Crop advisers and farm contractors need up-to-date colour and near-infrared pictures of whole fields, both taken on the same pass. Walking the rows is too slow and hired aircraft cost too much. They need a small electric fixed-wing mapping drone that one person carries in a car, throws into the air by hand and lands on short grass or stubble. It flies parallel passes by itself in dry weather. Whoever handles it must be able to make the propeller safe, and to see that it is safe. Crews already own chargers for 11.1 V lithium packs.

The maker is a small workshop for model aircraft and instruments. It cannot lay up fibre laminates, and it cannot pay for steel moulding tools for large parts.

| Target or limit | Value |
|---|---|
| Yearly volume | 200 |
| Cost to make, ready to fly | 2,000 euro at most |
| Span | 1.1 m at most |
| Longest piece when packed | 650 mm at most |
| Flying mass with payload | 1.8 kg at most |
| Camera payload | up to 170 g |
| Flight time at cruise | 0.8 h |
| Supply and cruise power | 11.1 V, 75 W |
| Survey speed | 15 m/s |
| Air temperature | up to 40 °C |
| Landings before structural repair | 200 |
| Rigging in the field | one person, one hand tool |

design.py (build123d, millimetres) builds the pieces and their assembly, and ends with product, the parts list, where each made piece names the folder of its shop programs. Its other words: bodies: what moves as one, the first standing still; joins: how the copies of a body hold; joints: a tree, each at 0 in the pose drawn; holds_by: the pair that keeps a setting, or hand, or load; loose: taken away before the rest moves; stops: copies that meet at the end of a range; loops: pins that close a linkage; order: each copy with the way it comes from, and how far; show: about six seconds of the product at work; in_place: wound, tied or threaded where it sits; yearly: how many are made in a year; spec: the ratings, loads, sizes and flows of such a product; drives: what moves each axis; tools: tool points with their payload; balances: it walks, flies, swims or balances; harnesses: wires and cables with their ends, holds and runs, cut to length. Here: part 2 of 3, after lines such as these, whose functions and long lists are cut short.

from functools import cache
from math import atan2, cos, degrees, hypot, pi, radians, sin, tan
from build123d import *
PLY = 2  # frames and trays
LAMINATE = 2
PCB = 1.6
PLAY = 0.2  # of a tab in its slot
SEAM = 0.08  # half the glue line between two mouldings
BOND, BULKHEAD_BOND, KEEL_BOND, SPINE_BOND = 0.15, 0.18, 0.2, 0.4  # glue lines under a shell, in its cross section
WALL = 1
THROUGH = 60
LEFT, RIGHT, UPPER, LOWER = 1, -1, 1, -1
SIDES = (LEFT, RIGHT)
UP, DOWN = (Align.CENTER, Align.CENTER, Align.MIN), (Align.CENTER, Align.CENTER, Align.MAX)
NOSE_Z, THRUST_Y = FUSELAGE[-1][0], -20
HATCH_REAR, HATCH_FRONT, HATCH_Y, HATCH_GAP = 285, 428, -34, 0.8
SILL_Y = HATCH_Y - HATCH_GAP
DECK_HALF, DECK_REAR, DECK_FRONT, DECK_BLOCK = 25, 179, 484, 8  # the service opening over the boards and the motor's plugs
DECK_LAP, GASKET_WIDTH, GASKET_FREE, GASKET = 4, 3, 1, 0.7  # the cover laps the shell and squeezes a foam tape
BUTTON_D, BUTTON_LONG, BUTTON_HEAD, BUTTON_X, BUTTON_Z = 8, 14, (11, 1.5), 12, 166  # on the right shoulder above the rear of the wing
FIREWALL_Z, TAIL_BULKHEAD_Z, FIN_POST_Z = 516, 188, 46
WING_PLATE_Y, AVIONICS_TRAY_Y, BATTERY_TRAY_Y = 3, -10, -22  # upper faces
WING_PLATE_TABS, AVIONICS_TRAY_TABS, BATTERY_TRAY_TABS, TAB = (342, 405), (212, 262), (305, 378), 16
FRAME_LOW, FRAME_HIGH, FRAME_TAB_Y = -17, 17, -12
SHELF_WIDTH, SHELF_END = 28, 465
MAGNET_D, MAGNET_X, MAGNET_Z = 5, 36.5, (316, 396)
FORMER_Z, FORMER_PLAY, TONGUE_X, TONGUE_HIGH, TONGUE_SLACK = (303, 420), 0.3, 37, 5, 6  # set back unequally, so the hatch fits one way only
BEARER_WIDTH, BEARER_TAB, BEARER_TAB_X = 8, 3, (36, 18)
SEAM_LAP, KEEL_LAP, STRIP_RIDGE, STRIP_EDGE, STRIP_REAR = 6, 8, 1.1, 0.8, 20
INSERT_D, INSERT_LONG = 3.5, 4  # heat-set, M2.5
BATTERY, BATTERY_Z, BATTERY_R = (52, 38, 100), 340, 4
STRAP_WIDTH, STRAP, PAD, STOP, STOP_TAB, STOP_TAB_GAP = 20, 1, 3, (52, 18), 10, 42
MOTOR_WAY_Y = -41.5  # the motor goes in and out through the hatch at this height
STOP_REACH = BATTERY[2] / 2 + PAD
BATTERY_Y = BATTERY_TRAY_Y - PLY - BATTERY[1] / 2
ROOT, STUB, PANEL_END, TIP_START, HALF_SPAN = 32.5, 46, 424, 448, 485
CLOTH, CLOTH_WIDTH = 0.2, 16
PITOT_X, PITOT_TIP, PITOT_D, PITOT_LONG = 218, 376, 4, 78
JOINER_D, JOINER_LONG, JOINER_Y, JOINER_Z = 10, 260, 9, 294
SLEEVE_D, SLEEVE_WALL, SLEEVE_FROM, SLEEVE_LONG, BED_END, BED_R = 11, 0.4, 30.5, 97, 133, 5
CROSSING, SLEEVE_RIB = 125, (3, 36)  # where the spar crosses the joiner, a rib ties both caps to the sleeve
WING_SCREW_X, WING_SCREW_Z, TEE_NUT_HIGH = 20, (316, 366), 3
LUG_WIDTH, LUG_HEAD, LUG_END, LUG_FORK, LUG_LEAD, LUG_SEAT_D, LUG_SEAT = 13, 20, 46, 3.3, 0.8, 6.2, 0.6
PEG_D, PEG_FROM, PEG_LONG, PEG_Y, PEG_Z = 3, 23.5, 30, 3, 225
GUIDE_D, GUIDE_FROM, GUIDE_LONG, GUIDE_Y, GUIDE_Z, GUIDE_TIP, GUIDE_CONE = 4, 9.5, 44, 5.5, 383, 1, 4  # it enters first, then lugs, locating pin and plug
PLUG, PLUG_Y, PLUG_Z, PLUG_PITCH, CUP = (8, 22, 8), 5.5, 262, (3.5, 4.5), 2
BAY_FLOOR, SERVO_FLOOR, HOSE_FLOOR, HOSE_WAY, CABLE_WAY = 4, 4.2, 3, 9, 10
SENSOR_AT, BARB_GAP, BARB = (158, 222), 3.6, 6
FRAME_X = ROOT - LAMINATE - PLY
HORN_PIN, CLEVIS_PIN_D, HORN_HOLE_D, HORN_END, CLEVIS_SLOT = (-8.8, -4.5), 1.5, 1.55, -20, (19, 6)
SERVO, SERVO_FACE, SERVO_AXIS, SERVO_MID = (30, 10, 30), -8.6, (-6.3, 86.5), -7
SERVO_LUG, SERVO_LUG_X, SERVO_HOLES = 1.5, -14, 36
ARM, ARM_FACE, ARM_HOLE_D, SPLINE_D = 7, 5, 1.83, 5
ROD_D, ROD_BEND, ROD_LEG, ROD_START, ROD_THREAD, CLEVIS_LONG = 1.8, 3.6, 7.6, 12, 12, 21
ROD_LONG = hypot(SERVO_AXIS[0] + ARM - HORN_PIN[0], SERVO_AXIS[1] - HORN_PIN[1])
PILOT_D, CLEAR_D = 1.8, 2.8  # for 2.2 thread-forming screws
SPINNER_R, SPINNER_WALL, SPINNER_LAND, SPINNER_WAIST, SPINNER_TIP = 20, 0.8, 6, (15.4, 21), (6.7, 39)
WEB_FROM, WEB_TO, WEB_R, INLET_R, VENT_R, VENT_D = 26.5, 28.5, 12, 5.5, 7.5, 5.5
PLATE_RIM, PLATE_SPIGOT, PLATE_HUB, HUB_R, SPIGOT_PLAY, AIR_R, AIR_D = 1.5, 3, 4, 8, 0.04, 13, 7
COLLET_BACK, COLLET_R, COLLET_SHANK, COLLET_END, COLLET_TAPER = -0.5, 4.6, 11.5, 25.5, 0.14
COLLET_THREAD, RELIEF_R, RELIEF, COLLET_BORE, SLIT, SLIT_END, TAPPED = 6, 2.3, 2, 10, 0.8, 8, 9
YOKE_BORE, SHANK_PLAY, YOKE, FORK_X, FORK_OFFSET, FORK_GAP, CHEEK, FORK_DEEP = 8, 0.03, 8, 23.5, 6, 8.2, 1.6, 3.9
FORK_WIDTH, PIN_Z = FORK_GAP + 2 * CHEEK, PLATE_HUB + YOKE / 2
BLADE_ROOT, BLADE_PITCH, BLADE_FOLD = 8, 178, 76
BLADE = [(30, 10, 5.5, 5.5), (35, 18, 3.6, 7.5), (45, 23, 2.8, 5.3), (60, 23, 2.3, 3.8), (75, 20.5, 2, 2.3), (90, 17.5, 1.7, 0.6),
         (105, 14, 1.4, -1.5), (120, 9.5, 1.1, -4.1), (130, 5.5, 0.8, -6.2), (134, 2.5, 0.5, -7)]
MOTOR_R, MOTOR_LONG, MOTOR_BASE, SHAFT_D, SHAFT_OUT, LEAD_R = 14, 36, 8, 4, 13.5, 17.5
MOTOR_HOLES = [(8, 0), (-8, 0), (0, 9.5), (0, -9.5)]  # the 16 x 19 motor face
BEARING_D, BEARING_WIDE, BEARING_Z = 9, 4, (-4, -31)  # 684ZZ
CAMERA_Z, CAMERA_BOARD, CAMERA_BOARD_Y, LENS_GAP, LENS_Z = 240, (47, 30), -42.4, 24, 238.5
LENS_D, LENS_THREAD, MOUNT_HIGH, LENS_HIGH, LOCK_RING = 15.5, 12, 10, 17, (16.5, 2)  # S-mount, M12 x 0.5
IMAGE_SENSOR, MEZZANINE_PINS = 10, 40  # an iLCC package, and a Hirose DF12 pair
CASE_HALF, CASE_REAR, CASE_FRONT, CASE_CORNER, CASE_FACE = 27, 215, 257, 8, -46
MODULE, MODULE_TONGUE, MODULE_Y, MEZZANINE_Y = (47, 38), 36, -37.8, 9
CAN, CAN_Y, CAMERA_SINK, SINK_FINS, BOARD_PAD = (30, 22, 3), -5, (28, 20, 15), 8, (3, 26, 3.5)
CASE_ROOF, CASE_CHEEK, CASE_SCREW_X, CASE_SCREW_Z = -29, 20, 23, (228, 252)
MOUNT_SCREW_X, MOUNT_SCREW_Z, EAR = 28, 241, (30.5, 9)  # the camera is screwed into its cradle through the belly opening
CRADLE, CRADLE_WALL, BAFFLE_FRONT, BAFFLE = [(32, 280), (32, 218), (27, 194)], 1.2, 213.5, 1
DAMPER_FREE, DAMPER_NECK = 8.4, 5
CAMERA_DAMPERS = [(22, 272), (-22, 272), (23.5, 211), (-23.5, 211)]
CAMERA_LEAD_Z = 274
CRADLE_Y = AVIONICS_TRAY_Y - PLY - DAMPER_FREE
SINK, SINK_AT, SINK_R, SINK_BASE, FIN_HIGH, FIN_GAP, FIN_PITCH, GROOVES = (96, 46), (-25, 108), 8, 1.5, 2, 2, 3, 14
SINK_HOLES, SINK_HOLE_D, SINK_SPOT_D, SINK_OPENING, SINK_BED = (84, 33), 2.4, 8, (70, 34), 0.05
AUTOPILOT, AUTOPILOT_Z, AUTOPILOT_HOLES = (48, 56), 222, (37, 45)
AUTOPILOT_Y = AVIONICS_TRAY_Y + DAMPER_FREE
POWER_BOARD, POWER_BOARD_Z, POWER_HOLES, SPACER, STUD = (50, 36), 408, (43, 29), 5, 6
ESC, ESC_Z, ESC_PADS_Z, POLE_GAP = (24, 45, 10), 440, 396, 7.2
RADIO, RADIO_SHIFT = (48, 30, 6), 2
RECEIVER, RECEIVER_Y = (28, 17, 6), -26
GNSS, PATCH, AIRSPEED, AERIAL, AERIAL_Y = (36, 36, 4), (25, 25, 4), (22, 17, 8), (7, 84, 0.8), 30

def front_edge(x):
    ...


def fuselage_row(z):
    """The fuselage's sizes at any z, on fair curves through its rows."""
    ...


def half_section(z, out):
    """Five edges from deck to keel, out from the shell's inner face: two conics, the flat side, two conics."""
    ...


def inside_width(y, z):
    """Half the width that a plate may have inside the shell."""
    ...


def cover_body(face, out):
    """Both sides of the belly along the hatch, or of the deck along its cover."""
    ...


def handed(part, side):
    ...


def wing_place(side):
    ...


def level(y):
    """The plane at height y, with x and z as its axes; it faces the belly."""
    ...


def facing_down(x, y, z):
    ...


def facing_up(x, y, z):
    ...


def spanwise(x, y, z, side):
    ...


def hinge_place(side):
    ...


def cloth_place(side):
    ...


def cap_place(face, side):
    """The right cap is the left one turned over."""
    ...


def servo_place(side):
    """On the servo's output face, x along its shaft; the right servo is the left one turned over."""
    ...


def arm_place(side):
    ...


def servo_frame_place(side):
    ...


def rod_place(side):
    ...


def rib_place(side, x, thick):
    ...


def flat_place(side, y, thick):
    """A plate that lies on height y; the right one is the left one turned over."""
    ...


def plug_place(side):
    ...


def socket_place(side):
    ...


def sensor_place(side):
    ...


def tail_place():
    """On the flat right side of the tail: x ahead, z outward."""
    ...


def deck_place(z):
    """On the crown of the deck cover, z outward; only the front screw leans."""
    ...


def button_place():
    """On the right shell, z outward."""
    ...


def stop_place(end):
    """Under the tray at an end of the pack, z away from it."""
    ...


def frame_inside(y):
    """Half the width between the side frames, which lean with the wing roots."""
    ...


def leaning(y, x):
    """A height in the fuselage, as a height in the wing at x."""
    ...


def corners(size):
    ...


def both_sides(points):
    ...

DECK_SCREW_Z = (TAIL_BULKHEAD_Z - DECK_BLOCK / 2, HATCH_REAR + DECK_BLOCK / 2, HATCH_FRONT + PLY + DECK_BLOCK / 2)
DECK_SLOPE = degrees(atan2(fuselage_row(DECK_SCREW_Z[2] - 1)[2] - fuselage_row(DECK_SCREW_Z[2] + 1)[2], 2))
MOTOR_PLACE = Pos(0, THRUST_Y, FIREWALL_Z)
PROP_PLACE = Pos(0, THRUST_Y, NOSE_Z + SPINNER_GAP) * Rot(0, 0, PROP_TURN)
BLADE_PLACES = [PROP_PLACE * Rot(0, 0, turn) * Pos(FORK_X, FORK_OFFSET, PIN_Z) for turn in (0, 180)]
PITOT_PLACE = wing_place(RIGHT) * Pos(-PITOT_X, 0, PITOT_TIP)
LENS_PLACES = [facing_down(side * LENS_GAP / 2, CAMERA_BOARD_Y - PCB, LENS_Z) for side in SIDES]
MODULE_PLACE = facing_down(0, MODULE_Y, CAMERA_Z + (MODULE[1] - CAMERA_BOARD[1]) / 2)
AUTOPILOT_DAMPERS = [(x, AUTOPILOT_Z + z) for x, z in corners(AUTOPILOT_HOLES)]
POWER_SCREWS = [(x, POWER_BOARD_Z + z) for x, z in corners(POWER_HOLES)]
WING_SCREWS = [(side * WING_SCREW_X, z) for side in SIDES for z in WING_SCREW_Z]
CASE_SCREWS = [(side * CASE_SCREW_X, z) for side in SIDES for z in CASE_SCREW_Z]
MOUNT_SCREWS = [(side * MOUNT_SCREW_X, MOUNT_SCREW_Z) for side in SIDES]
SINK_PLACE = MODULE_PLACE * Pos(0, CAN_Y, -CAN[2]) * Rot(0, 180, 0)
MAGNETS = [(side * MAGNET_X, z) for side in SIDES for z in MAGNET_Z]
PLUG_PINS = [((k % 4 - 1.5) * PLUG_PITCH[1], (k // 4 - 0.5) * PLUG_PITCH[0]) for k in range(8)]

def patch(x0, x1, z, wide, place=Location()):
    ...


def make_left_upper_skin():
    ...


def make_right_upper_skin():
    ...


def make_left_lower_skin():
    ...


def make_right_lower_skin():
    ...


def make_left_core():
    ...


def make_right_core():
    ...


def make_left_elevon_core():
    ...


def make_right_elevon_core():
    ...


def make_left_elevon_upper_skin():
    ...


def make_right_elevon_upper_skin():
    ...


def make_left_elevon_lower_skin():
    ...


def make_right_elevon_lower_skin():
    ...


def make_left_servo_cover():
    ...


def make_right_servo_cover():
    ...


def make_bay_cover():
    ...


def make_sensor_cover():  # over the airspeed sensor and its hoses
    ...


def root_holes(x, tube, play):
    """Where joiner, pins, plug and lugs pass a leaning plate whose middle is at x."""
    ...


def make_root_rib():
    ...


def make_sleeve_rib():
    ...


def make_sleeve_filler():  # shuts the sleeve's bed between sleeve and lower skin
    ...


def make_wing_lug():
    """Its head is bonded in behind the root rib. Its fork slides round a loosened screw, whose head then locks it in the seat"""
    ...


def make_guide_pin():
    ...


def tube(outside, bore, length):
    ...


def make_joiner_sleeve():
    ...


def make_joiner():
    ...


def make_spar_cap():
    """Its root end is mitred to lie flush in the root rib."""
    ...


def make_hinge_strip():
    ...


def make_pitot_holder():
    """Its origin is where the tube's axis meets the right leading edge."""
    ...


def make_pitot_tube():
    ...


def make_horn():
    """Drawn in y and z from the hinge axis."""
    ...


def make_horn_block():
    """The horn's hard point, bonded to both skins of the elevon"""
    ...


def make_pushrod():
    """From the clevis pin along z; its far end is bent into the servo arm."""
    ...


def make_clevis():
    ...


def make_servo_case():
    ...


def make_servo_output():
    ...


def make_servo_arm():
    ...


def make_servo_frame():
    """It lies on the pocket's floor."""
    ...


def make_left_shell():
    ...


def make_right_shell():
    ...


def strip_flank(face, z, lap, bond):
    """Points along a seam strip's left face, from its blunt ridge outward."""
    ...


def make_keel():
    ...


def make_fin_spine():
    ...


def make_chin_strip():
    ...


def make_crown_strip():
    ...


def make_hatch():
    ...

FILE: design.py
def deck_layer(over, thick, beyond):
    """A layer that lies over the shell and reaches beyond the deck opening."""
    with BuildPart() as layer:
        add(cover_body(UPPER, WALL + over + thick))
        with Locations((0, 0, (DECK_REAR + DECK_FRONT) / 2)):
            Box(2 * (DECK_HALF + beyond), 2 * THROUGH, DECK_FRONT - DECK_REAR + 2 * beyond, mode=Mode.INTERSECT)
        add(cover_body(UPPER, WALL + over), mode=Mode.SUBTRACT)
    return layer.part


def make_deck_cover():
    with BuildPart() as cover:
        add(deck_layer(GASKET, WALL, DECK_LAP))
        with Locations(*(deck_place(z) for z in DECK_SCREW_Z)):
            Hole(CLEAR_D / 2, 3)
    return cover.part


def make_deck_gasket():
    margin = (DECK_LAP - GASKET_WIDTH) / 2
    with BuildPart() as gasket:
        add(deck_layer(GASKET - GASKET_FREE, GASKET_FREE, DECK_LAP - margin))
        with Locations((0, 0, (DECK_REAR + DECK_FRONT) / 2)):
            Box(2 * (DECK_HALF + margin), 2 * THROUGH, DECK_FRONT - DECK_REAR + 2 * margin, mode=Mode.SUBTRACT)
    return gasket.part


def deck_block(slope):
    """Bonded to a bulkhead, it carries the insert for a screw of the deck cover; its origin is on the cover's outer face."""
    with BuildPart() as block:
        Box(DECK_BLOCK, DECK_BLOCK, DECK_BLOCK + 2 * WALL, align=DOWN)
        with Locations(Rot(slope, 0, 0)):
            Box(2 * DECK_BLOCK, 2 * DECK_BLOCK, 2 * (WALL + PLAY), mode=Mode.SUBTRACT)
            Hole(INSERT_D / 2, WALL + INSERT_LONG + 2)
    return block.part


def make_deck_block():
    return deck_block(0)


def make_front_deck_block():
    return deck_block(DECK_SLOPE)


def inside_section(z):
    edges = [edge.moved(Pos(0, 0, -z)) for edge in half_section(z, -BULKHEAD_BOND)]
    with BuildSketch() as section:
        make_face([*edges, *(edge.mirror(Plane.YZ) for edge in edges)])
    return section.sketch


def firewall_holes():
    with BuildSketch() as holes:
        Circle(4)
        with Locations(*MOTOR_HOLES):
            Circle(1.6)
        with PolarLocations(14, 4, 45):
            Circle(4.5)  # cooling air
        with GridLocations(2 * BEARER_TAB_X[1], 0, 2, 1):
            Rectangle(BEARER_TAB + PLAY, PLY + PLAY)
    return holes.sketch


def make_firewall():
    """Its edge is bevelled to the nose."""
    with BuildPart() as firewall:
        for z in (0, LAMINATE):
            with BuildSketch(Plane.XY.offset(z)), Locations((0, -THRUST_Y)):
                add(inside_section(FIREWALL_Z + z))
        loft()
        extrude(firewall_holes(), amount=LAMINATE, mode=Mode.SUBTRACT)
    return firewall.part


def make_motor_bearer():
    """Bonded along the flank, it sets the firewall square and leads a blow on the spinner into the front bulkhead"""
    rear = HATCH_FRONT + PLY
    edge = [(inside_width(THRUST_Y, z) - SEAM / 2, z) for z in (rear + (FIREWALL_Z - rear) * k / 8 for k in range(9))]
    with BuildPart() as bearer:
        with BuildSketch():
            with BuildLine():
                Spline(*edge)
                inner = Spline(*((x - BEARER_WIDTH, z) for x, z in edge[:-2]), (MOTOR_R + 1, FIREWALL_Z))
                Line(edge[0], inner @ 0)
                Line(edge[-1], inner @ 1)
            make_face()
            with Locations(*zip(BEARER_TAB_X, (rear, FIREWALL_Z))):
                Rectangle(BEARER_TAB, PLY, align=(Align.CENTER, Align.MIN))
        extrude(amount=PLY)
    return bearer.part


def make_front_bulkhead():
    with BuildPart() as bulkhead:
        with BuildSketch():
            add(inside_section(HATCH_FRONT + PLY))
            with Locations(*(wing_place(side) * Pos(side * (FRAME_X + PLY / 2), FRAME_TAB_Y) for side in SIDES)):
                Rectangle(PLY + PLAY, TAB + PLAY, mode=Mode.SUBTRACT)
            with Locations((0, WING_PLATE_Y - PLY - PLAY / 2)):
                Rectangle(SHELF_WIDTH + PLAY, PLY + ESC[2] + 3, align=(Align.CENTER, Align.MIN), mode=Mode.SUBTRACT)
            with Locations((0, -31)):
                RectangleRounded(44, 50, 12, mode=Mode.SUBTRACT)  # the motor goes in and out here
            with Locations((0, THRUST_Y)), GridLocations(2 * BEARER_TAB_X[0], 0, 2, 1):
                Rectangle(BEARER_TAB + PLAY, PLY + PLAY, mode=Mode.SUBTRACT)
        extrude(amount=PLY)
    return bulkhead.part


def make_rear_bulkhead():
    with BuildPart() as bulkhead:
        with BuildSketch():
            add(inside_section(HATCH_REAR - PLY))
            with Locations(*(wing_place(side) * Pos(side * (FRAME_X + THROUGH / 2 - 0.05), FRAME_LOW + THROUGH / 2 - PLAY) for side in SIDES)):
                Rectangle(THROUGH, THROUGH, mode=Mode.SUBTRACT)  # side frames and wing roots
            with Locations(*((side * (FRAME_X + PLY + THROUGH / 2), FRAME_LOW + THROUGH / 2 + 1) for side in SIDES)):
                Rectangle(THROUGH, THROUGH, mode=Mode.SUBTRACT)
            with Locations((0, 4)):
                RectangleRounded(44, 38, 10, mode=Mode.SUBTRACT)
            with Locations((0, BATTERY_TRAY_Y - PLY / 2)):
                Rectangle(TAB + PLAY, PLY + PLAY, mode=Mode.SUBTRACT)
            with Locations((0, -46)):
                RectangleRounded(54, 32, 12, mode=Mode.SUBTRACT)  # cooling air leaves past the camera
        extrude(amount=PLY)
    return bulkhead.part


def make_tail_bulkhead():
    with BuildPart() as bulkhead:
        with BuildSketch():
            add(inside_section(TAIL_BULKHEAD_Z))
            add(inside_section(TAIL_BULKHEAD_Z + PLY), mode=Mode.INTERSECT)  # the keel rises toward its front face
            with Locations((0, fuselage_row(TAIL_BULKHEAD_Z)[5] + 6.5)):
                Circle(2.5, mode=Mode.SUBTRACT)  # drain
            with Locations((0, AVIONICS_TRAY_Y - PLY / 2)):
                Rectangle(2 * TAB + PLAY, PLY + PLAY, mode=Mode.SUBTRACT)
            with Locations((0, 7)):
                RectangleRounded(44, 24, 8, mode=Mode.SUBTRACT)
            with Locations((0, -52)):
                RectangleRounded(36, 22, 9, mode=Mode.SUBTRACT)
        extrude(amount=PLY)
    return bulkhead.part


def make_fin_post():
    """It stands on the keel and carries the fin's spine."""
    foot = strip_flank(LOWER, FIN_POST_Z + PLY, KEEL_LAP, KEEL_BOND)[-1].Y + STRIP_EDGE + SEAM
    head = strip_flank(UPPER, FIN_POST_Z + PLY, SEAM_LAP, SPINE_BOND)[-1].Y - STRIP_EDGE - SEAM
    with BuildPart() as post:
        with BuildSketch():
            Polygon(*both_sides([(inside_width(y, FIN_POST_Z), y) for y in (foot, -90, -80, -70, -60, -50, *range(0, 91, 10), head)]), align=None)
        extrude(amount=PLY)
    return post.part


def make_side_frame():
    middle, tail = FRAME_X + PLY / 2, TAIL_BULKHEAD_Z + PLY
    sill = leaning(SILL_Y + PLAY, FRAME_X)
    with BuildPart() as frame:
        with BuildSketch():
            Polygon((FRAME_LOW, tail), (8, tail), (FRAME_HIGH, 250), (FRAME_HIGH, HATCH_REAR), (FRAME_HIGH + 2, HATCH_REAR), (FRAME_HIGH + 2, 370),
                    (11, HATCH_FRONT), (sill, HATCH_FRONT), (sill, HATCH_REAR), (FRAME_LOW, HATCH_REAR), align=None)
            with Locations((FRAME_TAB_Y, HATCH_FRONT)):
                Rectangle(TAB, 2 * PLY)
            add(root_holes(middle, JOINER_D, 4 * PLAY), mode=Mode.SUBTRACT)
            for y, tabs in ((WING_PLATE_Y, WING_PLATE_TABS), (AVIONICS_TRAY_Y, AVIONICS_TRAY_TABS), (BATTERY_TRAY_Y, BATTERY_TRAY_TABS)):
                with Locations(*((leaning(y - PLY / 2, middle), z) for z in tabs)):
                    Rectangle(PLY + PLAY, TAB + PLAY, mode=Mode.SUBTRACT)
            with Locations((-14, (HATCH_REAR + HATCH_FRONT) / 2)), GridLocations(0, 42, 1, 3):
                SlotOverall(34, 12, rotation=90, mode=Mode.SUBTRACT)
        extrude(amount=PLY)
    return frame.part


def tray_outline(y, rear, front, tabs):
    with BuildSketch() as tray:
        with Locations((0, (rear + front) / 2)):
            Rectangle(2 * frame_inside(y), front - rear)
        with Locations(*((0, z) for z in tabs)):
            Rectangle(2 * (frame_inside(y) + PLY - PLAY), TAB)
    return tray.sketch


def make_wing_plate():
    with BuildPart() as plate:
        with BuildSketch():
            add(tray_outline(WING_PLATE_Y, JOINER_Z + JOINER_D, HATCH_FRONT, WING_PLATE_TABS))
            with Locations((0, SHELF_END)):
                RectangleRounded(SHELF_WIDTH, ESC[1], 3, align=(Align.CENTER, Align.MAX))
            with Locations(*WING_SCREWS):
                Circle(2.15, mode=Mode.SUBTRACT)
            with Locations(*POWER_SCREWS):
                Circle(1.35, mode=Mode.SUBTRACT)
            with Locations((0, ESC_PADS_Z + 6.5)):
                RectangleRounded(ESC[0] + 4, 27, 3, mode=Mode.SUBTRACT)  # the speed controller follows the power board out through here
            with Locations((0, BATTERY_Z)):
                SlotOverall(54, 16, rotation=90, mode=Mode.SUBTRACT)
        extrude(amount=PLY)
    return plate.part


def make_avionics_tray():
    with BuildPart() as tray:
        with BuildSketch():
            add(tray_outline(AVIONICS_TRAY_Y, TAIL_BULKHEAD_Z + PLY, HATCH_REAR - PLY, AVIONICS_TRAY_TABS))
            with Locations((0, TAIL_BULKHEAD_Z + PLY)):
                Rectangle(2 * TAB, 2 * PLY)
            with Locations(*AUTOPILOT_DAMPERS, *CAMERA_DAMPERS):
                Circle(DAMPER_NECK / 2, mode=Mode.SUBTRACT)
            with Locations((0, CAMERA_LEAD_Z)):
                RectangleRounded(14, 11, 3, mode=Mode.SUBTRACT)
            with Locations((0, (AUTOPILOT_Z + CAMERA_Z) / 2)):
                RectangleRounded(24, 62, 8, mode=Mode.SUBTRACT)  # cooling air falls onto the camera's heat sink
        extrude(amount=PLY)
    return tray.part


def make_battery_tray():
    with BuildPart() as tray:
        with BuildSketch():
            add(tray_outline(BATTERY_TRAY_Y, HATCH_REAR, BATTERY_Z + STOP_REACH + PLY + 5, BATTERY_TRAY_TABS))
            with Locations((0, HATCH_REAR)):
                Rectangle(TAB, 2 * PLY)
            with Locations((0, BATTERY_Z)), GridLocations(STOP_TAB_GAP, 2 * STOP_REACH + PLY, 2, 2):
                Rectangle(STOP_TAB + PLAY, PLY + PLAY, mode=Mode.SUBTRACT)
            with Locations(*WING_SCREWS):
                Circle(4.5, mode=Mode.SUBTRACT)  # the driver reaches the wing screws here
            with Locations((0, BATTERY_Z)):
                SlotOverall(70, 20, rotation=90, mode=Mode.SUBTRACT)
                with GridLocations(BATTERY[0] + 10, 0, 2, 1):
                    Rectangle(10, STRAP_WIDTH + 2, mode=Mode.SUBTRACT)
        extrude(amount=PLY)
    return tray.part


def make_battery_stop():
    """One at each end of the pack, bonded to the tray and to both side frames."""
    tray = BATTERY_TRAY_Y - PLY
    with BuildPart() as stop:
        with BuildSketch():
            Polygon(*both_sides([(STOP[0] / 2, -STOP[1]), *((frame_inside(y) - SEAM, y - tray) for y in (SILL_Y, tray))]), align=None)
            with GridLocations(STOP_TAB_GAP, 0, 2, 1):
                Rectangle(STOP_TAB, 2 * PLY)
            with Locations((0, MOTOR_WAY_Y - tray)):
                Circle(MOTOR_R + 0.5, mode=Mode.SUBTRACT)
        extrude(amount=PLY)
    return stop.part


def make_battery_pad():
    with BuildPart() as pad:
        with BuildSketch():
            RectangleRounded(STOP_TAB, STOP[1] - 2, 2)
        extrude(amount=PAD)
    return pad.part


def hatch_rail(y, inner, rear, front):
    """A strip along the hatch's edge that follows the shell at height y."""
    edge = [(inside_width(y, z), z) for z in (rear + (front - rear) * k / 6 for k in range(7))]
    with BuildPart() as rail:
        with BuildSketch():
            with BuildLine():
                Spline(*edge)
                Polyline(edge[-1], (inner, front), (inner, rear), edge[0])
            make_face()
            with Locations(*((MAGNET_X, z) for z in MAGNET_Z)):
                Circle(MAGNET_D / 2 + 0.05, mode=Mode.SUBTRACT)
        extrude(amount=PLY)
    return rail.part


def make_sill():
    """Each notch stops a tongue toward its own end of the hatch and is slack the other way, so the hatch can be tilted out."""
    rear, front = FORMER_Z
    with BuildPart() as sill:
        add(hatch_rail(SILL_Y, frame_inside(SILL_Y) + PLY, HATCH_REAR, HATCH_FRONT))
        with Locations((0, rear - FORMER_PLAY), (0, front - TONGUE_SLACK)):
            Box(TONGUE_X + FORMER_PLAY, FORMER_PLAY + PLY + TONGUE_SLACK, PLY, align=Align.MIN, mode=Mode.SUBTRACT)
    return sill.part


def make_hatch_rail():
    return hatch_rail(SILL_Y - PLY, MAGNET_X - 5.5, FORMER_Z[0] + PLY, FORMER_Z[1])


def hatch_former(z):
    """It bridges the pack; its two tongues enter the sills and centre the hatch."""
    inner = frame_inside(SILL_Y) + PLY + FORMER_PLAY
    with BuildPart() as former:
        with BuildSketch():
            add(inside_section(z))
            with Locations((0, SILL_Y)):
                Rectangle(2 * THROUGH, 2 * THROUGH, align=(Align.CENTER, Align.MIN), mode=Mode.SUBTRACT)
                with GridLocations(inner + TONGUE_X, 0, 2, 1):
                    Trapezoid(TONGUE_X - inner, TONGUE_HIGH, 78, align=(Align.CENTER, Align.MIN))
            with Locations((0, BATTERY_Y)):
                RectangleRounded(BATTERY[0] + 3, BATTERY[1] + 2, BATTERY_R + 2, mode=Mode.SUBTRACT)
        extrude(amount=PLY)
    return former.part


def make_front_hatch_former():
    return hatch_former(FORMER_Z[1] + PLY)


def make_rear_hatch_former():
    return hatch_former(FORMER_Z[0])


def make_tail_panel():
    with BuildPart() as panel:
        with BuildSketch():
            RectangleRounded(*SINK, SINK_R)
        extrude(amount=SINK_BASE + FIN_HIGH)
        with BuildSketch(Plane.XY.offset(SINK_BASE)):
            with GridLocations(0, FIN_PITCH, 1, GROOVES):
                Rectangle(SINK[0], FIN_GAP)
            for x, y in corners(SINK_HOLES):
                SlotCenterPoint((1.2 * x, y), (x, y), SINK_SPOT_D)
        extrude(amount=FIN_HIGH, mode=Mode.SUBTRACT)
        with Locations(*corners(SINK_HOLES)):
            Hole(SINK_HOLE_D / 2)
    return panel.part


def make_tail_frame():  # bonded inside the shell, it takes the tail panel's screws
    with BuildPart() as frame:
        with BuildSketch():
            RectangleRounded(SINK[0] - 3, SINK[1] - 3, 4)
            RectangleRounded(SINK_OPENING[0] + 2, SINK_OPENING[1], 2, mode=Mode.SUBTRACT)
        extrude(amount=2.6)
        with Locations(*corners(SINK_HOLES)):
            Cylinder(3, 7.5, align=UP)
            Hole(PILOT_D / 2)
    return frame.part


# ======== Propeller drive

def collet_radius(z):
    return COLLET_R - (z - COLLET_BACK) * COLLET_TAPER


def taper_end(radius):
    return COLLET_BACK + (COLLET_R - radius) / COLLET_TAPER


def make_collet():
    shank, thread = YOKE_BORE / 2 - SHANK_PLAY, COLLET_THREAD / 2
    with BuildPart() as collet:
        with BuildSketch(Plane.XZ):
            Polygon((SHAFT_D / 2 + 0.3, COLLET_BACK), (COLLET_R, COLLET_BACK), (shank, taper_end(shank)), (shank, COLLET_SHANK - 0.3), (shank - 0.3, COLLET_SHANK),
                    (RELIEF_R, COLLET_SHANK), (RELIEF_R, COLLET_SHANK + RELIEF), (thread, COLLET_SHANK + RELIEF), (thread, COLLET_END - 0.7), (thread - 0.7, COLLET_END),
                    (1.5, COLLET_END), (1.5, COLLET_END - TAPPED + 2), (1.25, COLLET_END - TAPPED + 2), (1.25, COLLET_END - TAPPED), (0, COLLET_END - TAPPED - 0.75),
                    (0, COLLET_BORE + 1.2), (SHAFT_D / 2 - 0.1, COLLET_BORE), (SHAFT_D / 2 - 0.1, COLLET_BORE - 0.5), (SHAFT_D / 2, COLLET_BORE - 0.5),
                    (SHAFT_D / 2, COLLET_BACK + 0.3), align=None)
        revolve(axis=Axis.Z)
        with Locations((0, 0, SLIT_END)):
            Box(SLIT, 12, 12, align=DOWN, mode=Mode.SUBTRACT)
    return collet.part


def make_back_plate():
    spigot = SPINNER_R - SPINNER_WALL - SPIGOT_PLAY
    with BuildPart() as plate:
        with BuildSketch(Plane.XZ):
            Polygon((collet_radius(0), 0), (SPINNER_R, 0), (SPINNER_R, PLATE_RIM), (spigot, PLATE_RIM), (spigot, PLATE_SPIGOT - 0.4), (spigot - 0.4, PLATE_SPIGOT),
                    (HUB_R + 1, PLATE_SPIGOT), (HUB_R, PLATE_HUB), (YOKE_BORE / 2, PLATE_HUB), (YOKE_BORE / 2, taper_end(YOKE_BORE / 2)), align=None)
        revolve(axis=Axis.Z)
        with PolarLocations(AIR_R, 6):
            Hole(AIR_D / 2)
    return plate.part


def yoke_outline():
    end, inner, outer = FORK_X + YOKE / 2, FORK_OFFSET - FORK_WIDTH / 2, FORK_OFFSET + FORK_WIDTH / 2
    half = [(end, inner), (end, outer), (10, outer), (-5, 6.5), (-13, -inner)]
    with BuildSketch() as plan:
        Polygon(*half, *((-x, -y) for x, y in half), align=None)
        fillet(plan.vertices().filter_by(lambda v: abs(v.X) < FORK_X), 6)
    return plan.sketch


def make_yoke():
    with BuildPart() as yoke:
        extrude(yoke_outline(), amount=YOKE / 2, both=True)
        with BuildSketch(Plane.XZ):
            SlotCenterToCenter(2 * FORK_X, YOKE)
        extrude(amount=THROUGH, both=True, mode=Mode.INTERSECT)
        with PolarLocations(0, 2), Locations((FORK_X, FORK_OFFSET)):
            with Locations((-FORK_DEEP, 0)):
                Box(YOKE + 2, FORK_GAP, YOKE, align=(Align.MIN, Align.CENTER, Align.CENTER), mode=Mode.SUBTRACT)
            Cylinder(1.55, FORK_WIDTH, rotation=(90, 0, 0), mode=Mode.SUBTRACT)
        Hole(YOKE_BORE / 2)
    return yoke.part


def make_spinner():
    bore, (waist, waist_z) = SPINNER_R - SPINNER_WALL, SPINNER_WAIST
    with BuildPart() as spinner:
        with BuildSketch(Plane.XZ):
            with BuildLine():
                ThreePointArc((SPINNER_R, SPINNER_LAND), SPINNER_WAIST, SPINNER_TIP)
                inside = ThreePointArc((INLET_R, SPINNER_TIP[1]), (waist - 1.2 * SPINNER_WALL, waist_z), (bore, SPINNER_LAND))
                Line(SPINNER_TIP, inside @ 0)
                Polyline(inside @ 1, (bore, PLATE_RIM + 0.3), (bore + 0.3, PLATE_RIM), (SPINNER_R, PLATE_RIM), (SPINNER_R, SPINNER_LAND))
            make_face()
            Polygon((1.7, WEB_FROM), (WEB_R + 0.8, WEB_FROM), (WEB_R, WEB_TO), (1.7, WEB_TO), align=None)
        revolve(axis=Axis.Z)
        with Locations((0, 0, WEB_FROM)), PolarLocations(VENT_R, 6):
            Cylinder(VENT_D / 2, WEB_TO - WEB_FROM, align=UP, mode=Mode.SUBTRACT)
        with PolarLocations(0, 2), Locations((SPINNER_R, FORK_OFFSET)):
            Box(SPINNER_R, FORK_WIDTH + PLAY, PLATE_HUB + YOKE + PLAY, align=UP, mode=Mode.SUBTRACT)
    return spinner.part


def make_blade():
    """From its pin along x. The square heel meets the yoke when the blade is open."""
    heel = FORK_DEEP - 0.02
    with BuildPart() as blade:
        for radius, chord, thick, high in BLADE:
            twist = atan2(BLADE_PITCH, 2 * pi * radius)
            with BuildSketch(Plane((radius - FORK_X, 0, high), x_dir=(0, cos(twist), sin(twist)), z_dir=(1, 0, 0))):
                with BuildLine():
                    for rise in (1, -0.4):
                        Bezier((chord / 2, 0), (chord / 2, rise * thick), (-chord / 8, rise * thick), (-chord / 2, 0))
                make_face()
        loft()
        with BuildSketch(Plane.XZ):
            Circle(heel - 0.2)
            Polygon((-heel, 0), (2.5, -2.5), (9, 5), (9.5, 8.5), (7.5, 10), (-heel, 3.5), align=None)
            Circle(1.55, mode=Mode.SUBTRACT)
        extrude(amount=BLADE_ROOT / 2, both=True)
    return blade.part


def make_motor_stator():
    with BuildPart() as stator:
        Cylinder(MOTOR_R, MOTOR_BASE, align=DOWN)
        chamfer(stator.edges().sort_by(Axis.Z)[-1], 1.5)
        Cylinder(6.5, -BEARING_Z[1], align=DOWN)
        with Locations((0, 0, -MOTOR_BASE - 2)), PolarLocations(8.5, 12):
            Box(5, 2.8, 20, align=DOWN)  # wound teeth
        with Locations((0, LEAD_R - 2, -MOTOR_BASE)):
            Box(11, 8, 5, align=UP)  # lead-out
        with Locations(*MOTOR_HOLES):
            Hole(1.5, 6)
        Hole(BEARING_D / 2 - 1)
        with Locations(*((0, 0, z) for z in BEARING_Z)):
            Cylinder(BEARING_D / 2, BEARING_WIDE, align=UP, mode=Mode.SUBTRACT)
    return stator.part


def make_motor_rotor():
    with BuildPart() as rotor:
        with Locations((0, 0, -MOTOR_LONG)):
            Cylinder(MOTOR_R, MOTOR_LONG - MOTOR_BASE - 0.5, align=UP)
            chamfer(rotor.edges().sort_by(Axis.Z)[0], 1.5)
            with Locations((0, 0, 2.5)):
                Cylinder(MOTOR_R - 1, MOTOR_LONG, align=UP, mode=Mode.SUBTRACT)
            with PolarLocations(8, 5):
                Hole(2.5)
            with Locations((0, 0, 6)), PolarLocations(MOTOR_R - 1.7, 14):
                Box(1.8, 4, 20, align=UP)  # magnets
            Cylinder(2.7, MOTOR_LONG + BEARING_Z[1] - 0.05, align=UP)
            Cylinder(SHAFT_D / 2, MOTOR_LONG + SHAFT_OUT, align=UP)
        with Locations((0, 0, 0.05)):
            Cylinder(2.8, 0.6, align=UP)  # circlip
    return rotor.part


def make_motor_bearing():
    return tube(BEARING_D, SHAFT_D + 0.04, BEARING_WIDE)


# ======== Camera

def camera_case():
    """The left half. Its groove slides over both boards once they are plugged together; above them it is open to the air from end to end."""
    rear, front = (CAMERA_Z + end * CAMERA_BOARD[1] / 2 for end in (-1, 1))
    room = lambda wide, y0, y1, z0, z1: Solid.make_box(wide, y1 - y0, z1 - z0, Plane((0, y0, z0)))
    with BuildPart() as case:
        with BuildSketch(level(CASE_ROOF)):
            Polygon((SEAM, CASE_REAR), (CASE_HALF - CASE_CORNER, CASE_REAR), (CASE_HALF, CASE_REAR + CASE_CORNER), (CASE_HALF, CASE_FRONT), (SEAM, CASE_FRONT), align=None)
            with Locations(MOUNT_SCREWS[0]):
                Circle(2.8, mode=Mode.SUBTRACT)
        extrude(amount=CASE_ROOF - CASE_FACE)
        add([room(CAMERA_BOARD[0] / 2 - 0.8, CASE_FACE, MODULE_Y + 2, rear + 0.8, front - 0.8),
             room(CAMERA_BOARD[0] / 2 + PLAY, CAMERA_BOARD_Y - PCB, MODULE_Y + PLAY / 2, rear - PLAY, front + PLAY),
             room(CASE_CHEEK, MODULE_Y - PCB - PLAY, CASE_ROOF, CASE_REAR, CASE_FRONT),
             room(CASE_HALF - CASE_CORNER - 1, CASE_FACE + 1.5, CASE_ROOF, CASE_REAR + 1.5, rear - 1.6)], mode=Mode.SUBTRACT)
        with BuildSketch(level(CASE_ROOF)):
            with Locations(*CASE_SCREWS[:2]):
                Circle(PILOT_D / 2)
        extrude(amount=5.5, mode=Mode.SUBTRACT)
    return case.part


def make_left_camera_case():
    return camera_case()


def make_right_camera_case():
    return handed(camera_case(), RIGHT)


def make_camera_plate():
    """It holds the halves of the case together, and its ears take the two screws into the cradle"""
    rear = CASE_REAR + CASE_CORNER
    with BuildPart() as plate:
        with BuildSketch():
            add(patch(-CASE_HALF, CASE_HALF, (rear + CASE_FRONT) / 2, CASE_FRONT - rear))
            add(patch(-EAR[0], EAR[0], MOUNT_SCREW_Z, EAR[1]))
            add(patch(1 - CASE_CHEEK, CASE_CHEEK - 1, CAMERA_Z, CAMERA_SINK[1] + 6), mode=Mode.SUBTRACT)
            with Locations(*CASE_SCREWS, *MOUNT_SCREWS):
                Circle(1.3, mode=Mode.SUBTRACT)
        extrude(amount=LAMINATE)
    return plate.part


def make_board_pad():  # squeezed between the two boards, it presses them against the faces of their groove
    with BuildPart() as pad:
        Box(*BOARD_PAD, align=UP)
    return pad.part


def make_camera_heat_sink():
    wide, long, high = CAMERA_SINK
    with BuildPart() as sink:
        Box(wide, long, 1.5, align=UP)
        with GridLocations((wide - 0.8) / (SINK_FINS - 1), 0, SINK_FINS, 1):
            Box(0.8, long, high, align=UP)
    return sink.part


def cradle_outline():
    with BuildSketch() as plan:
        Polygon(*both_sides(CRADLE[::-1]), align=None)
        fillet(plan.vertices(), 5)
    return plan.sketch


def make_camera_cradle():
    with BuildPart() as cradle:
        extrude(cradle_outline(), amount=CRADLE_Y - CASE_FACE - BAFFLE)
        with BuildSketch(Plane.XY.offset(PCB)):
            add(cradle_outline())
            offset(amount=-CRADLE_WALL)
        extrude(amount=THROUGH, mode=Mode.SUBTRACT)
        with BuildSketch():
            with Locations(*CAMERA_DAMPERS):
                Circle(DAMPER_NECK / 2)
            with Locations((0, CAMERA_LEAD_Z)):
                RectangleRounded(14, 9, 3)
            with Locations((0, CAMERA_Z - 10)):
                RectangleRounded(34, 50, 6)
        extrude(amount=PCB, mode=Mode.SUBTRACT)
        with BuildSketch(Plane.XY.offset(CRADLE_Y - CASE_ROOF - LAMINATE)) as bosses:
            with Locations(*MOUNT_SCREWS):
                RectangleRounded(7.6, EAR[1], 2)
        extrude(amount=CASE_ROOF + LAMINATE - CRADLE_Y)
        with Locations(*(boss.center() for boss in bosses.sketch.faces())):
            Cylinder(INSERT_D / 2, INSERT_LONG + 1.2, align=DOWN, mode=Mode.SUBTRACT)
    return cradle.part


def make_camera_baffle():
    with BuildPart() as baffle:
        with BuildSketch():
            add(cradle_outline())
            with Locations((SEAM, BAFFLE_FRONT)):
                Rectangle(THROUGH, THROUGH, align=(Align.MIN, Align.MAX), mode=Mode.INTERSECT)
        extrude(amount=BAFFLE)
    return baffle.part

def make_lens_mount():
    with BuildPart() as mount:
        Cylinder(8, MOUNT_HIGH, align=UP)
        Hole(LENS_THREAD / 2)
        Box(IMAGE_SENSOR + 2 * PLAY, IMAGE_SENSOR + 2 * PLAY, 3, align=UP, mode=Mode.SUBTRACT)
    return mount.part


def make_lens():
    with BuildPart() as lens:
        with Locations((0, 0, LENS_HIGH)):
            Cylinder(LENS_D / 2, 4.5, align=DOWN)
            chamfer(lens.edges().sort_by(Axis.Z)[-1], 0.6)
            Cylinder(LENS_THREAD / 2, LENS_HIGH - 5, align=DOWN)
            Cone(2, 3, 1.2, align=DOWN, mode=Mode.SUBTRACT)
        with Locations((0, 0, LENS_HIGH - 3.6)):
            Sphere(3)
    return lens.part


def make_camera_processor():
    with BuildPart() as module:
        Box(MODULE_TONGUE, MODULE[1], PCB, align=UP)
        with Locations((0, (CAMERA_BOARD[1] - MODULE[1]) / 2)):
            Box(MODULE[0], CAMERA_BOARD[1], PCB, align=UP)
        with Locations((0, CAN_Y, 0)):
            Box(*CAN, align=DOWN)  # shielded processor and memory card
        with Locations((0, MODULE[1] / 2 - 2.5, 0)):
            Box(10.5, 5, 4.3, align=DOWN)  # JST GH socket
        with Locations((-12, MODULE[1] / 2 - 2, PCB)):
            Box(7.5, 2.6, 5, align=UP)  # micro USB socket: the images are read out through the belly opening
            Box(6.9, 1.9, 5, align=UP, mode=Mode.SUBTRACT)
        with Locations((0, MEZZANINE_Y + (CAMERA_BOARD[1] - MODULE[1]) / 2, PCB)):
            Box(MEZZANINE_PINS / 4 + 3.4, 3.8, 2.3, align=UP)  # Hirose DF12 header: it nests with the receptacle to a height of 3
            with Locations((0, 0, 1.4)):
                Box(MEZZANINE_PINS / 4 + 2.3, 3.8, 1, align=UP, mode=Mode.SUBTRACT)
            Box(MEZZANINE_PINS / 4 + 0.4, 2, 2.2, align=UP)
    return module.part


def make_damper():
    """A hollow rubber ball, buttoned into the tray below z = 0 and into a board or the cradle above."""
    neck, top = DAMPER_NECK / 2, DAMPER_FREE + PCB
    with BuildPart() as damper:
        with BuildSketch(Plane.XZ):
            with BuildLine():
                ThreePointArc((3.6, 0), (4.8, DAMPER_FREE / 2), (3.6, DAMPER_FREE))
                Polyline((3.6, DAMPER_FREE), (neck, DAMPER_FREE), (neck, top), (3.3, top), (neck, top + 1.4), (1.4, top + 1.4), (1.4, DAMPER_FREE - 0.6))
                ThreePointArc((1.4, DAMPER_FREE - 0.6), (3.6, DAMPER_FREE / 2), (1.4, 0.6))
                Polyline((1.4, 0.6), (1.4, -PLY - 1.4), (neck, -PLY - 1.4), (3.3, -PLY), (neck, -PLY), (neck, 0), (3.6, 0))
            make_face()
        revolve(axis=Axis.Z)
    return damper.part


# ======== Boards and bought electrics

def bare_board(size, radius, holes=None, hole_d=0):
    with BuildPart() as board:
        with BuildSketch():
            RectangleRounded(*size, radius)
            if holes:
                with Locations(*corners(holes)):
                    Circle(hole_d / 2, mode=Mode.SUBTRACT)
        extrude(amount=PCB)
    return board.part


def make_autopilot_board():
    return bare_board(AUTOPILOT, 4, AUTOPILOT_HOLES, DAMPER_NECK)


def power_board_blank():
    return bare_board(POWER_BOARD, 3, POWER_HOLES, 2.7)


def make_power_board():
    with BuildPart() as board:
        add(power_board_blank())
        with Locations((0, ESC_PADS_Z - POWER_BOARD_Z)), GridLocations(POLE_GAP, 0, 2, 1):
            Hole(1.4)  # the speed controller's leads
    return board.part


def make_camera_board():
    return bare_board(CAMERA_BOARD, 1)


def sleeved_unit(size, radius):
    with BuildPart() as unit:
        Box(*size, align=UP)
        fillet(unit.edges().filter_by(Axis.Y), radius)
    return unit.part


def make_speed_controller():
    return sleeved_unit(ESC, 2.5)


def make_receiver():
    return sleeved_unit(RECEIVER, 1)


def socketed_unit(size, can):
    """A board with a can on it and a JST GH socket at its -x edge."""
    with BuildPart() as unit:
        Box(*size[:2], PCB, align=UP)
        with Locations((size[0] / 2 - can[0] / 2 - 1, 0)):
            Box(*can, size[2], align=UP)
        with Locations((2.5 - size[0] / 2, 0, PCB)):
            Box(5, 11, 4.3, align=UP)
    return unit.part


def make_gnss_receiver():
    with BuildPart() as receiver:
        add(socketed_unit(GNSS, (22, 17)))
        Box(*PATCH, align=DOWN)  # the aerial looks up through the upper skin
    return receiver.part


def make_data_radio():
    return socketed_unit(RADIO, (38, 26))


def make_airspeed_sensor():
    with BuildPart() as sensor:
        add(socketed_unit(AIRSPEED, (12, 11)))
        with BuildSketch(Plane.YZ.offset(AIRSPEED[0] / 2 - 1)):
            with Locations((0, BAY_FLOOR)), GridLocations(BARB_GAP, 0, 2, 1):
                Circle(1)
        extrude(amount=BARB)
    return sensor.part


def make_stop_button():
    """Pushed in, it lights and lets the throttle through; pushed again, it stops the motor."""
    with BuildPart() as button:
        Cylinder(BUTTON_HEAD[0] / 2, BUTTON_HEAD[1], align=UP)
        chamfer(button.edges().sort_by(Axis.Z)[-1], 0.8)
        Cylinder(2.8, BUTTON_HEAD[1] + 1, align=UP)
        Cylinder(BUTTON_D / 2, BUTTON_LONG, align=DOWN)
    return button.part


def make_aerial():
    with BuildPart() as aerial:
        Box(*AERIAL, align=UP)
    return aerial.part


def make_battery():
    with BuildPart() as pack:
        Box(*BATTERY)
        fillet(pack.edges().filter_by(Axis.Z), BATTERY_R)
    return pack.part


def make_battery_strap():
    with BuildPart() as strap:
        with BuildSketch() as inside:
            with Locations((0, PLY / 2)):
                Rectangle(BATTERY[0], BATTERY[1] + PLY)
            fillet(inside.vertices().group_by(Axis.Y)[0], BATTERY_R)
            loop = inside.sketch
            offset(amount=STRAP)
            add(loop, mode=Mode.SUBTRACT)
        extrude(amount=STRAP_WIDTH / 2, both=True)
    return strap.part


def connector_half():
    """From the mating face along z, with solder cups behind."""
    with BuildPart() as half:
        Box(PLUG[1], PLUG[0], PLUG[2], align=UP)
        chamfer(half.edges().filter_by(Axis.Z).group_by(Axis.Y)[-1], 1.5)  # key
        with Locations(*PLUG_PINS):
            Cylinder(0.8, PLUG[2] + CUP, align=UP)
    return half.part


def make_wing_plug():
    with BuildPart() as plug:
        add(connector_half())
        with Locations(*PLUG_PINS):
            Cylinder(0.6, 5, align=DOWN)
    return plug.part


def make_wing_socket():
    with BuildPart() as socket:
        add(connector_half())
        with Locations(*PLUG_PINS):
            Cylinder(0.62, 5.5, align=UP, mode=Mode.SUBTRACT)
            Cone(1.2, 0.6, 0.8, align=UP, mode=Mode.SUBTRACT)
    return socket.part


# ======== Standard parts

def screw(d, length, head_d, head_high, round_off, key=0):
    """With a hexagon socket of that key, or a cross recess."""
    with BuildPart() as piece:
        Cylinder(head_d / 2, head_high, align=UP)
        fillet(piece.edges().sort_by(Axis.Z)[-1], round_off)
        Cylinder(d / 2, length, align=DOWN)
        chamfer(piece.edges().sort_by(Axis.Z)[0], 0.12 * d)
        with BuildSketch(Plane.XY.offset(head_high)):
            if key:
                RegularPolygon(key / 2, 6, major_radius=False)
            else:
                Rectangle(d, d / 4)
                Rectangle(d / 4, d)
        extrude(amount=-0.55 * head_high, mode=Mode.SUBTRACT)
    return piece.part


def nut(d, flats, high, collar=0):
    with BuildPart() as piece:
        with BuildSketch():
            RegularPolygon(flats / 2, 6, major_radius=False)
        extrude(amount=high)
        if collar:
            Cylinder(flats / 2 - 0.3, high + collar, align=UP)
        Hole(d / 2)
    return piece.part


def dowel(d, length, lead):
    with BuildPart() as piece:
        Cylinder(d / 2, length, align=UP)
        chamfer(piece.edges().filter_by(GeomType.CIRCLE), lead)
    return piece.part


def make_tee_nut():
    with BuildPart() as piece:
        Cylinder(5, 1, align=UP)
        Cylinder(2.7, TEE_NUT_HIGH, align=UP)  # its nylon ring keeps the loosened screw
        Cylinder(2.1, PLY - 0.1, align=DOWN)
        Hole(1.5)
    return piece.part


def make_insert():
    with BuildPart() as piece:
        Cylinder(INSERT_D / 2, INSERT_LONG, align=DOWN)
        Hole(1.25)
    return piece.part


def make_standoff():
    with BuildPart() as piece:
        with BuildSketch():
            RegularPolygon(2.5, 6, major_radius=False)
        extrude(amount=SPACER)
        Cylinder(1.25, STUD, align=DOWN)
        with Locations((0, 0, SPACER)):
            Hole(1.25, SPACER - 1)
    return piece.part


if __name__ == "__main__":
    side_frame, sill, rail, tee_nut, magnet = make_side_frame(), make_sill(), make_hatch_rail(), make_tee_nut(), dowel(MAGNET_D, PLY, 0.15)
    rib, lug, sleeve, cap, peg, strip = make_root_rib(), make_wing_lug(), make_joiner_sleeve(), make_spar_cap(), dowel(PEG_D, PEG_LONG, 0.3), make_hinge_strip()
    plug, socket, damper, baffle, mount, lens = make_wing_plug(), make_wing_socket(), make_damper(), make_camera_baffle(), make_lens_mount(), make_lens()
    servo_frame, servo_case, servo_output, servo_arm = make_servo_frame(), make_servo_case(), make_servo_output(), make_servo_arm()
    horn, rod, clevis, clevis_pin, keeper = make_horn(), make_pushrod(), make_clevis(), dowel(CLEVIS_PIN_D, 5, 0.15), tube(4, ROD_D - 0.09, 0.6)
    blade, bearing, standoff, clevis_nut = make_blade(), make_motor_bearing(), make_standoff(), nut(2, 4, 1.6)
    tapping_screw, arm_screw, board_screw, blade_pin = screw(2.2, 6.5, 4.2, 1.8, 0.8), screw(2, 5, 4, 1.6, 0.8), screw(2.5, 5, 5, 2.1, 1), screw(3, 16, 5.6, 2.4, 1.2)
    button_screw, board_nut, locknut = screw(3, 6, 5.7, 1.65, 1.3, 2), nut(2.5, 5, 2), nut(3, 5.5, 2.4, 1.6)
    block, panel_screw, long_screw, insert = make_deck_block(), screw(2.2, 9.5, 4.2, 1.8, 0.8), screw(3, 8, 5.5, 3, 0.3, 2.5), make_insert()
    deck_screw, mount_screw, lock_ring = screw(2.5, 6, 4.7, 1.4, 1.1, 1.5), screw(2.5, 6, 4.5, 2.5, 0.25, 2), tube(LOCK_RING[0], LENS_THREAD, LOCK_RING[1])
    stop, pad, board_pad, horn_block = make_battery_stop(), make_battery_pad(), make_board_pad(), make_horn_block()
    sleeve_rib, filler, guide_pin, bearer = make_sleeve_rib(), make_sleeve_filler(), make_guide_pin(), make_motor_bearer()
    assembly = Compound(children=[
        Location() * make_left_shell(),  # Left shell-1
        Location() * make_right_shell(),  # Right shell-1
        MOTOR_PLACE * make_firewall(),  # Firewall-1
        *[flat_place(side, THRUST_Y - PLY / 2, PLY) * bearer for side in SIDES],  # Motor bearer
        Location() * make_keel(),  # Keel-1
        Location() * make_fin_spine(),  # Fin spine-1
        Location() * make_chin_strip(),  # Chin strip-1
        Location() * make_crown_strip(),  # Crown strip-1
        Pos(0, 0, HATCH_FRONT) * make_front_bulkhead(),  # Front bulkhead-1
        Pos(0, 0, HATCH_REAR - PLY) * make_rear_bulkhead(),  # Rear bulkhead-1
        Pos(0, 0, TAIL_BULKHEAD_Z) * make_tail_bulkhead(),  # Tail bulkhead-1
        Pos(0, 0, FIN_POST_Z) * make_fin_post(),  # Fin post-1
        *[rib_place(side, FRAME_X, PLY) * side_frame for side in SIDES],  # Side frame
        facing_down(0, WING_PLATE_Y, 0) * make_wing_plate(),  # Wing plate-1
        facing_down(0, AVIONICS_TRAY_Y, 0) * make_avionics_tray(),  # Avionics tray-1
        facing_down(0, BATTERY_TRAY_Y, 0) * make_battery_tray(),  # Battery tray-1
        *[stop_place(end) * stop for end in (1, -1)],  # Battery stop
        *[stop_place(end) * Pos(side * STOP_TAB_GAP / 2, -STOP[1] / 2, -PAD) * pad for end in (1, -1) for side in SIDES],  # Battery pad
        Pos(0, BATTERY_Y, BATTERY_Z) * make_battery(),  # Battery-1
        Pos(0, BATTERY_Y, BATTERY_Z) * make_battery_strap(),  # Battery strap-1
        *[flat_place(side, SILL_Y, PLY) * sill for side in SIDES],  # Sill
        Location() * make_hatch(),  # Hatch-1
        *[flat_place(side, SILL_Y - PLY, PLY) * rail for side in SIDES],  # Hatch rail
        Pos(0, 0, FORMER_Z[1]) * make_front_hatch_former(),  # Front hatch former-1
        Pos(0, 0, FORMER_Z[0]) * make_rear_hatch_former(),  # Rear hatch former-1
        *[facing(x, SILL_Y, z) * magnet for facing in (facing_up, facing_down) for x, z in MAGNETS],  # Magnet
        Location() * make_deck_cover(),  # Deck cover-1
        *[deck_place(z) * block for z in DECK_SCREW_Z[:2]],  # Deck block
        deck_place(DECK_SCREW_Z[2]) * Rot(-DECK_SLOPE, 0, 0) * make_front_deck_block(),  # Front deck block-1
        Location() * make_deck_gasket(),  # Deck gasket-1
        *[deck_place(z) * Pos(0, 0, -WALL - SEAM) * insert for z in DECK_SCREW_Z],  # Insert
        *[deck_place(z) * deck_screw for z in DECK_SCREW_Z],  # Deck screw
        button_place() * Pos(0, 0, BOND) * make_stop_button(),  # Stop button-1
        button_place() * Location((0, 0, -WALL - 0.6), (0, 180, 0)) * nut(BUTTON_D, 10, 2),  # Button nut-1
        tail_place() * make_tail_panel(),  # Tail panel-1
        tail_place() * Location((0, 0, -SINK_BED - WALL - BOND), (0, 180, 0)) * make_tail_frame(),  # Tail frame-1
        *[tail_place() * Pos(x, y, SINK_BASE) * panel_screw for x, y in corners(SINK_HOLES)],  # Panel screw
        spanwise(0, JOINER_Y, JOINER_Z, LEFT) * make_joiner(),  # Joiner-1
        *[facing_up(x, WING_PLATE_Y, z) * tee_nut for x, z in WING_SCREWS],  # Tee nut
        *[facing_down(x, WING_PLATE_Y - PLY - LAMINATE + LUG_SEAT, z) * long_screw for x, z in WING_SCREWS],  # Lug screw
        *[socket_place(side) * socket for side in SIDES],  # Wing socket
        wing_place(LEFT) * make_left_core(),  # Left core-1
        wing_place(RIGHT) * make_right_core(),  # Right core-1
        wing_place(LEFT) * make_left_upper_skin(),  # Left upper skin-1
        wing_place(RIGHT) * make_right_upper_skin(),  # Right upper skin-1
        wing_place(LEFT) * make_left_lower_skin(),  # Left lower skin-1
        wing_place(RIGHT) * make_right_lower_skin(),  # Right lower skin-1
        wing_place(LEFT) * make_left_servo_cover(),  # Left servo cover-1
        wing_place(RIGHT) * make_right_servo_cover(),  # Right servo cover-1
        wing_place(LEFT) * make_bay_cover(),  # Bay cover-1
        wing_place(RIGHT) * make_sensor_cover(),  # Sensor cover-1
        *[cap_place(face, side) * cap for face in (UPPER, LOWER) for side in SIDES],  # Spar cap
        *[rib_place(side, CROSSING - SLEEVE_RIB[0] / 2, SLEEVE_RIB[0]) * sleeve_rib for side in SIDES],  # Sleeve rib
        *[Location((0, 0, JOINER_Z - side * SLEEVE_D / 2), (0, 90 - 90 * side, 0)) * filler for side in SIDES],  # Sleeve filler
        *[spanwise(SLEEVE_FROM, JOINER_Y, JOINER_Z, side) * sleeve for side in SIDES],  # Joiner sleeve
        *[rib_place(side, ROOT - LAMINATE, LAMINATE) * rib for side in SIDES],  # Root rib
        *[facing_down(x, WING_PLATE_Y - PLY, z) * Rot(0, 0, 180 * (x < 0)) * lug for x, z in WING_SCREWS],  # Wing lug
        *[spanwise(PEG_FROM, PEG_Y, PEG_Z, side) * peg for side in SIDES],  # Locating pin
        *[spanwise(GUIDE_FROM, GUIDE_Y, GUIDE_Z, side) * guide_pin for side in SIDES],  # Guide pin
        *[plug_place(side) * plug for side in SIDES],  # Wing plug
        wing_place(RIGHT) * Pos(-PITOT_X, 0, front_edge(PITOT_X)) * make_pitot_holder(),  # Pitot holder-1
        PITOT_PLACE * make_pitot_tube(),  # Pitot tube-1
        sensor_place(RIGHT) * make_airspeed_sensor(),  # Airspeed sensor-1
        sensor_place(LEFT) * make_gnss_receiver(),  # GNSS receiver-1
        *[cloth_place(side) * facing_down(0, CLOTH / 2, 0) * strip for side in SIDES],  # Hinge strip
        wing_place(LEFT) * make_left_elevon_core(),  # Left elevon core-1
        wing_place(RIGHT) * make_right_elevon_core(),  # Right elevon core-1
        wing_place(LEFT) * make_left_elevon_upper_skin(),  # Left elevon upper skin-1
        wing_place(RIGHT) * make_right_elevon_upper_skin(),  # Right elevon upper skin-1
        wing_place(LEFT) * make_left_elevon_lower_skin(),  # Left elevon lower skin-1
        wing_place(RIGHT) * make_right_elevon_lower_skin(),  # Right elevon lower skin-1
        *[hinge_place(side) * Plane.YZ.offset(-LAMINATE / 2).location * horn for side in SIDES],  # Horn
        *[hinge_place(side) * horn_block for side in SIDES],  # Horn block
        *[servo_frame_place(side) * servo_frame for side in SIDES],  # Servo frame
        *[servo_place(side) * servo_case for side in SIDES],  # Servo case
        *[servo_frame_place(side) * Pos(0, lug_end * SERVO_HOLES / 2, (SERVO[1] + SERVO_LUG) / 2) * tapping_screw for lug_end in (1, -1) for side in SIDES],  # Servo screw
        *[arm_place(side) * servo_output for side in SIDES],  # Servo output
        *[arm_place(side) * servo_arm for side in SIDES],  # Servo arm
        *[arm_place(side) * spanwise(ARM_FACE, 0, 0, LEFT) * arm_screw for side in SIDES],  # Arm screw
        *[rod_place(side) * rod for side in SIDES],  # Pushrod
        *[rod_place(side) * spanwise(2 + PLAY - SERVO_FACE - ARM_FACE, 0, ROD_LONG, RIGHT) * keeper for side in SIDES],  # Rod keeper
        *[rod_place(side) * clevis for side in SIDES],  # Clevis
        *[rod_place(side) * Pos(0, 0, CLEVIS_LONG) * clevis_nut for side in SIDES],  # Clevis nut
        *[rod_place(side) * spanwise(-2.5, 0, 0, LEFT) * clevis_pin for side in SIDES],  # Clevis pin
        MOTOR_PLACE * make_motor_stator(),  # Motor stator-1
        MOTOR_PLACE * make_motor_rotor(),  # Motor rotor-1
        *[MOTOR_PLACE * Pos(0, 0, z) * bearing for z in BEARING_Z],  # Motor bearing
        *[MOTOR_PLACE * Pos(x, y, LAMINATE) * button_screw for x, y in MOTOR_HOLES],  # Motor screw
        PROP_PLACE * make_collet(),  # Collet-1
        PROP_PLACE * make_back_plate(),  # Back plate-1
        PROP_PLACE * Pos(0, 0, PIN_Z) * make_yoke(),  # Yoke-1
        PROP_PLACE * Pos(0, 0, PLATE_HUB + YOKE) * tube(12, 6.4, 1.6),  # Propeller washer-1
        PROP_PLACE * Pos(0, 0, PLATE_HUB + YOKE + 1.6) * nut(COLLET_THREAD, 10, 5.2),  # Propeller nut-1
        PROP_PLACE * make_spinner(),  # Spinner-1
        PROP_PLACE * Pos(0, 0, WEB_TO) * long_screw,  # Cone screw-1
        *[place * blade for place in BLADE_PLACES],  # Propeller blade
        *[place * facing_up(0, FORK_WIDTH / 2, 0) * blade_pin for place in BLADE_PLACES],  # Blade pin
        *[place * facing_down(0, -FORK_WIDTH / 2, 0) * Rot(0, 0, 30) * locknut for place in BLADE_PLACES],  # Locknut
        facing_down(0, CRADLE_Y, 0) * make_camera_cradle(),  # Camera cradle-1
        *[flat_place(side, CASE_FACE, BAFFLE) * baffle for side in SIDES],  # Camera baffle
        Location() * make_left_camera_case(),  # Left camera case-1
        Location() * make_right_camera_case(),  # Right camera case-1
        facing_down(0, CASE_ROOF + LAMINATE, 0) * make_camera_plate(),  # Camera plate-1
        *[facing_up(x, CASE_ROOF + LAMINATE, z) * tapping_screw for x, z in CASE_SCREWS],  # Camera screw
        *[facing_down(x, CASE_ROOF + LAMINATE, z) * insert for x, z in MOUNT_SCREWS],  # Insert
        *[facing_down(x, CASE_ROOF, z) * mount_screw for x, z in MOUNT_SCREWS],  # Mount screw
        *[MODULE_PLACE * Pos(side * (MODULE[0] - BOARD_PAD[0] - 1) / 2, (CAMERA_BOARD[1] - MODULE[1]) / 2, PCB) * board_pad for side in SIDES],  # Board pad
        SINK_PLACE * make_camera_heat_sink(),  # Camera heat sink-1
        facing_down(0, CAMERA_BOARD_Y, CAMERA_Z) * make_camera_board(),  # Camera board-1
        MODULE_PLACE * make_camera_processor(),  # Camera processor-1
        *[place * mount for place in LENS_PLACES],  # Lens mount
        *[place * lens for place in LENS_PLACES],  # Lens
        *[place * Pos(0, 0, MOUNT_HIGH) * lock_ring for place in LENS_PLACES],  # Lens lock ring
        *[facing_down(x, AVIONICS_TRAY_Y - PLY, z) * damper for x, z in CAMERA_DAMPERS],  # Damper
        *[facing_up(x, AVIONICS_TRAY_Y, z) * damper for x, z in AUTOPILOT_DAMPERS],  # Damper
        facing_up(0, AUTOPILOT_Y, AUTOPILOT_Z) * make_autopilot_board(),  # Autopilot board-1
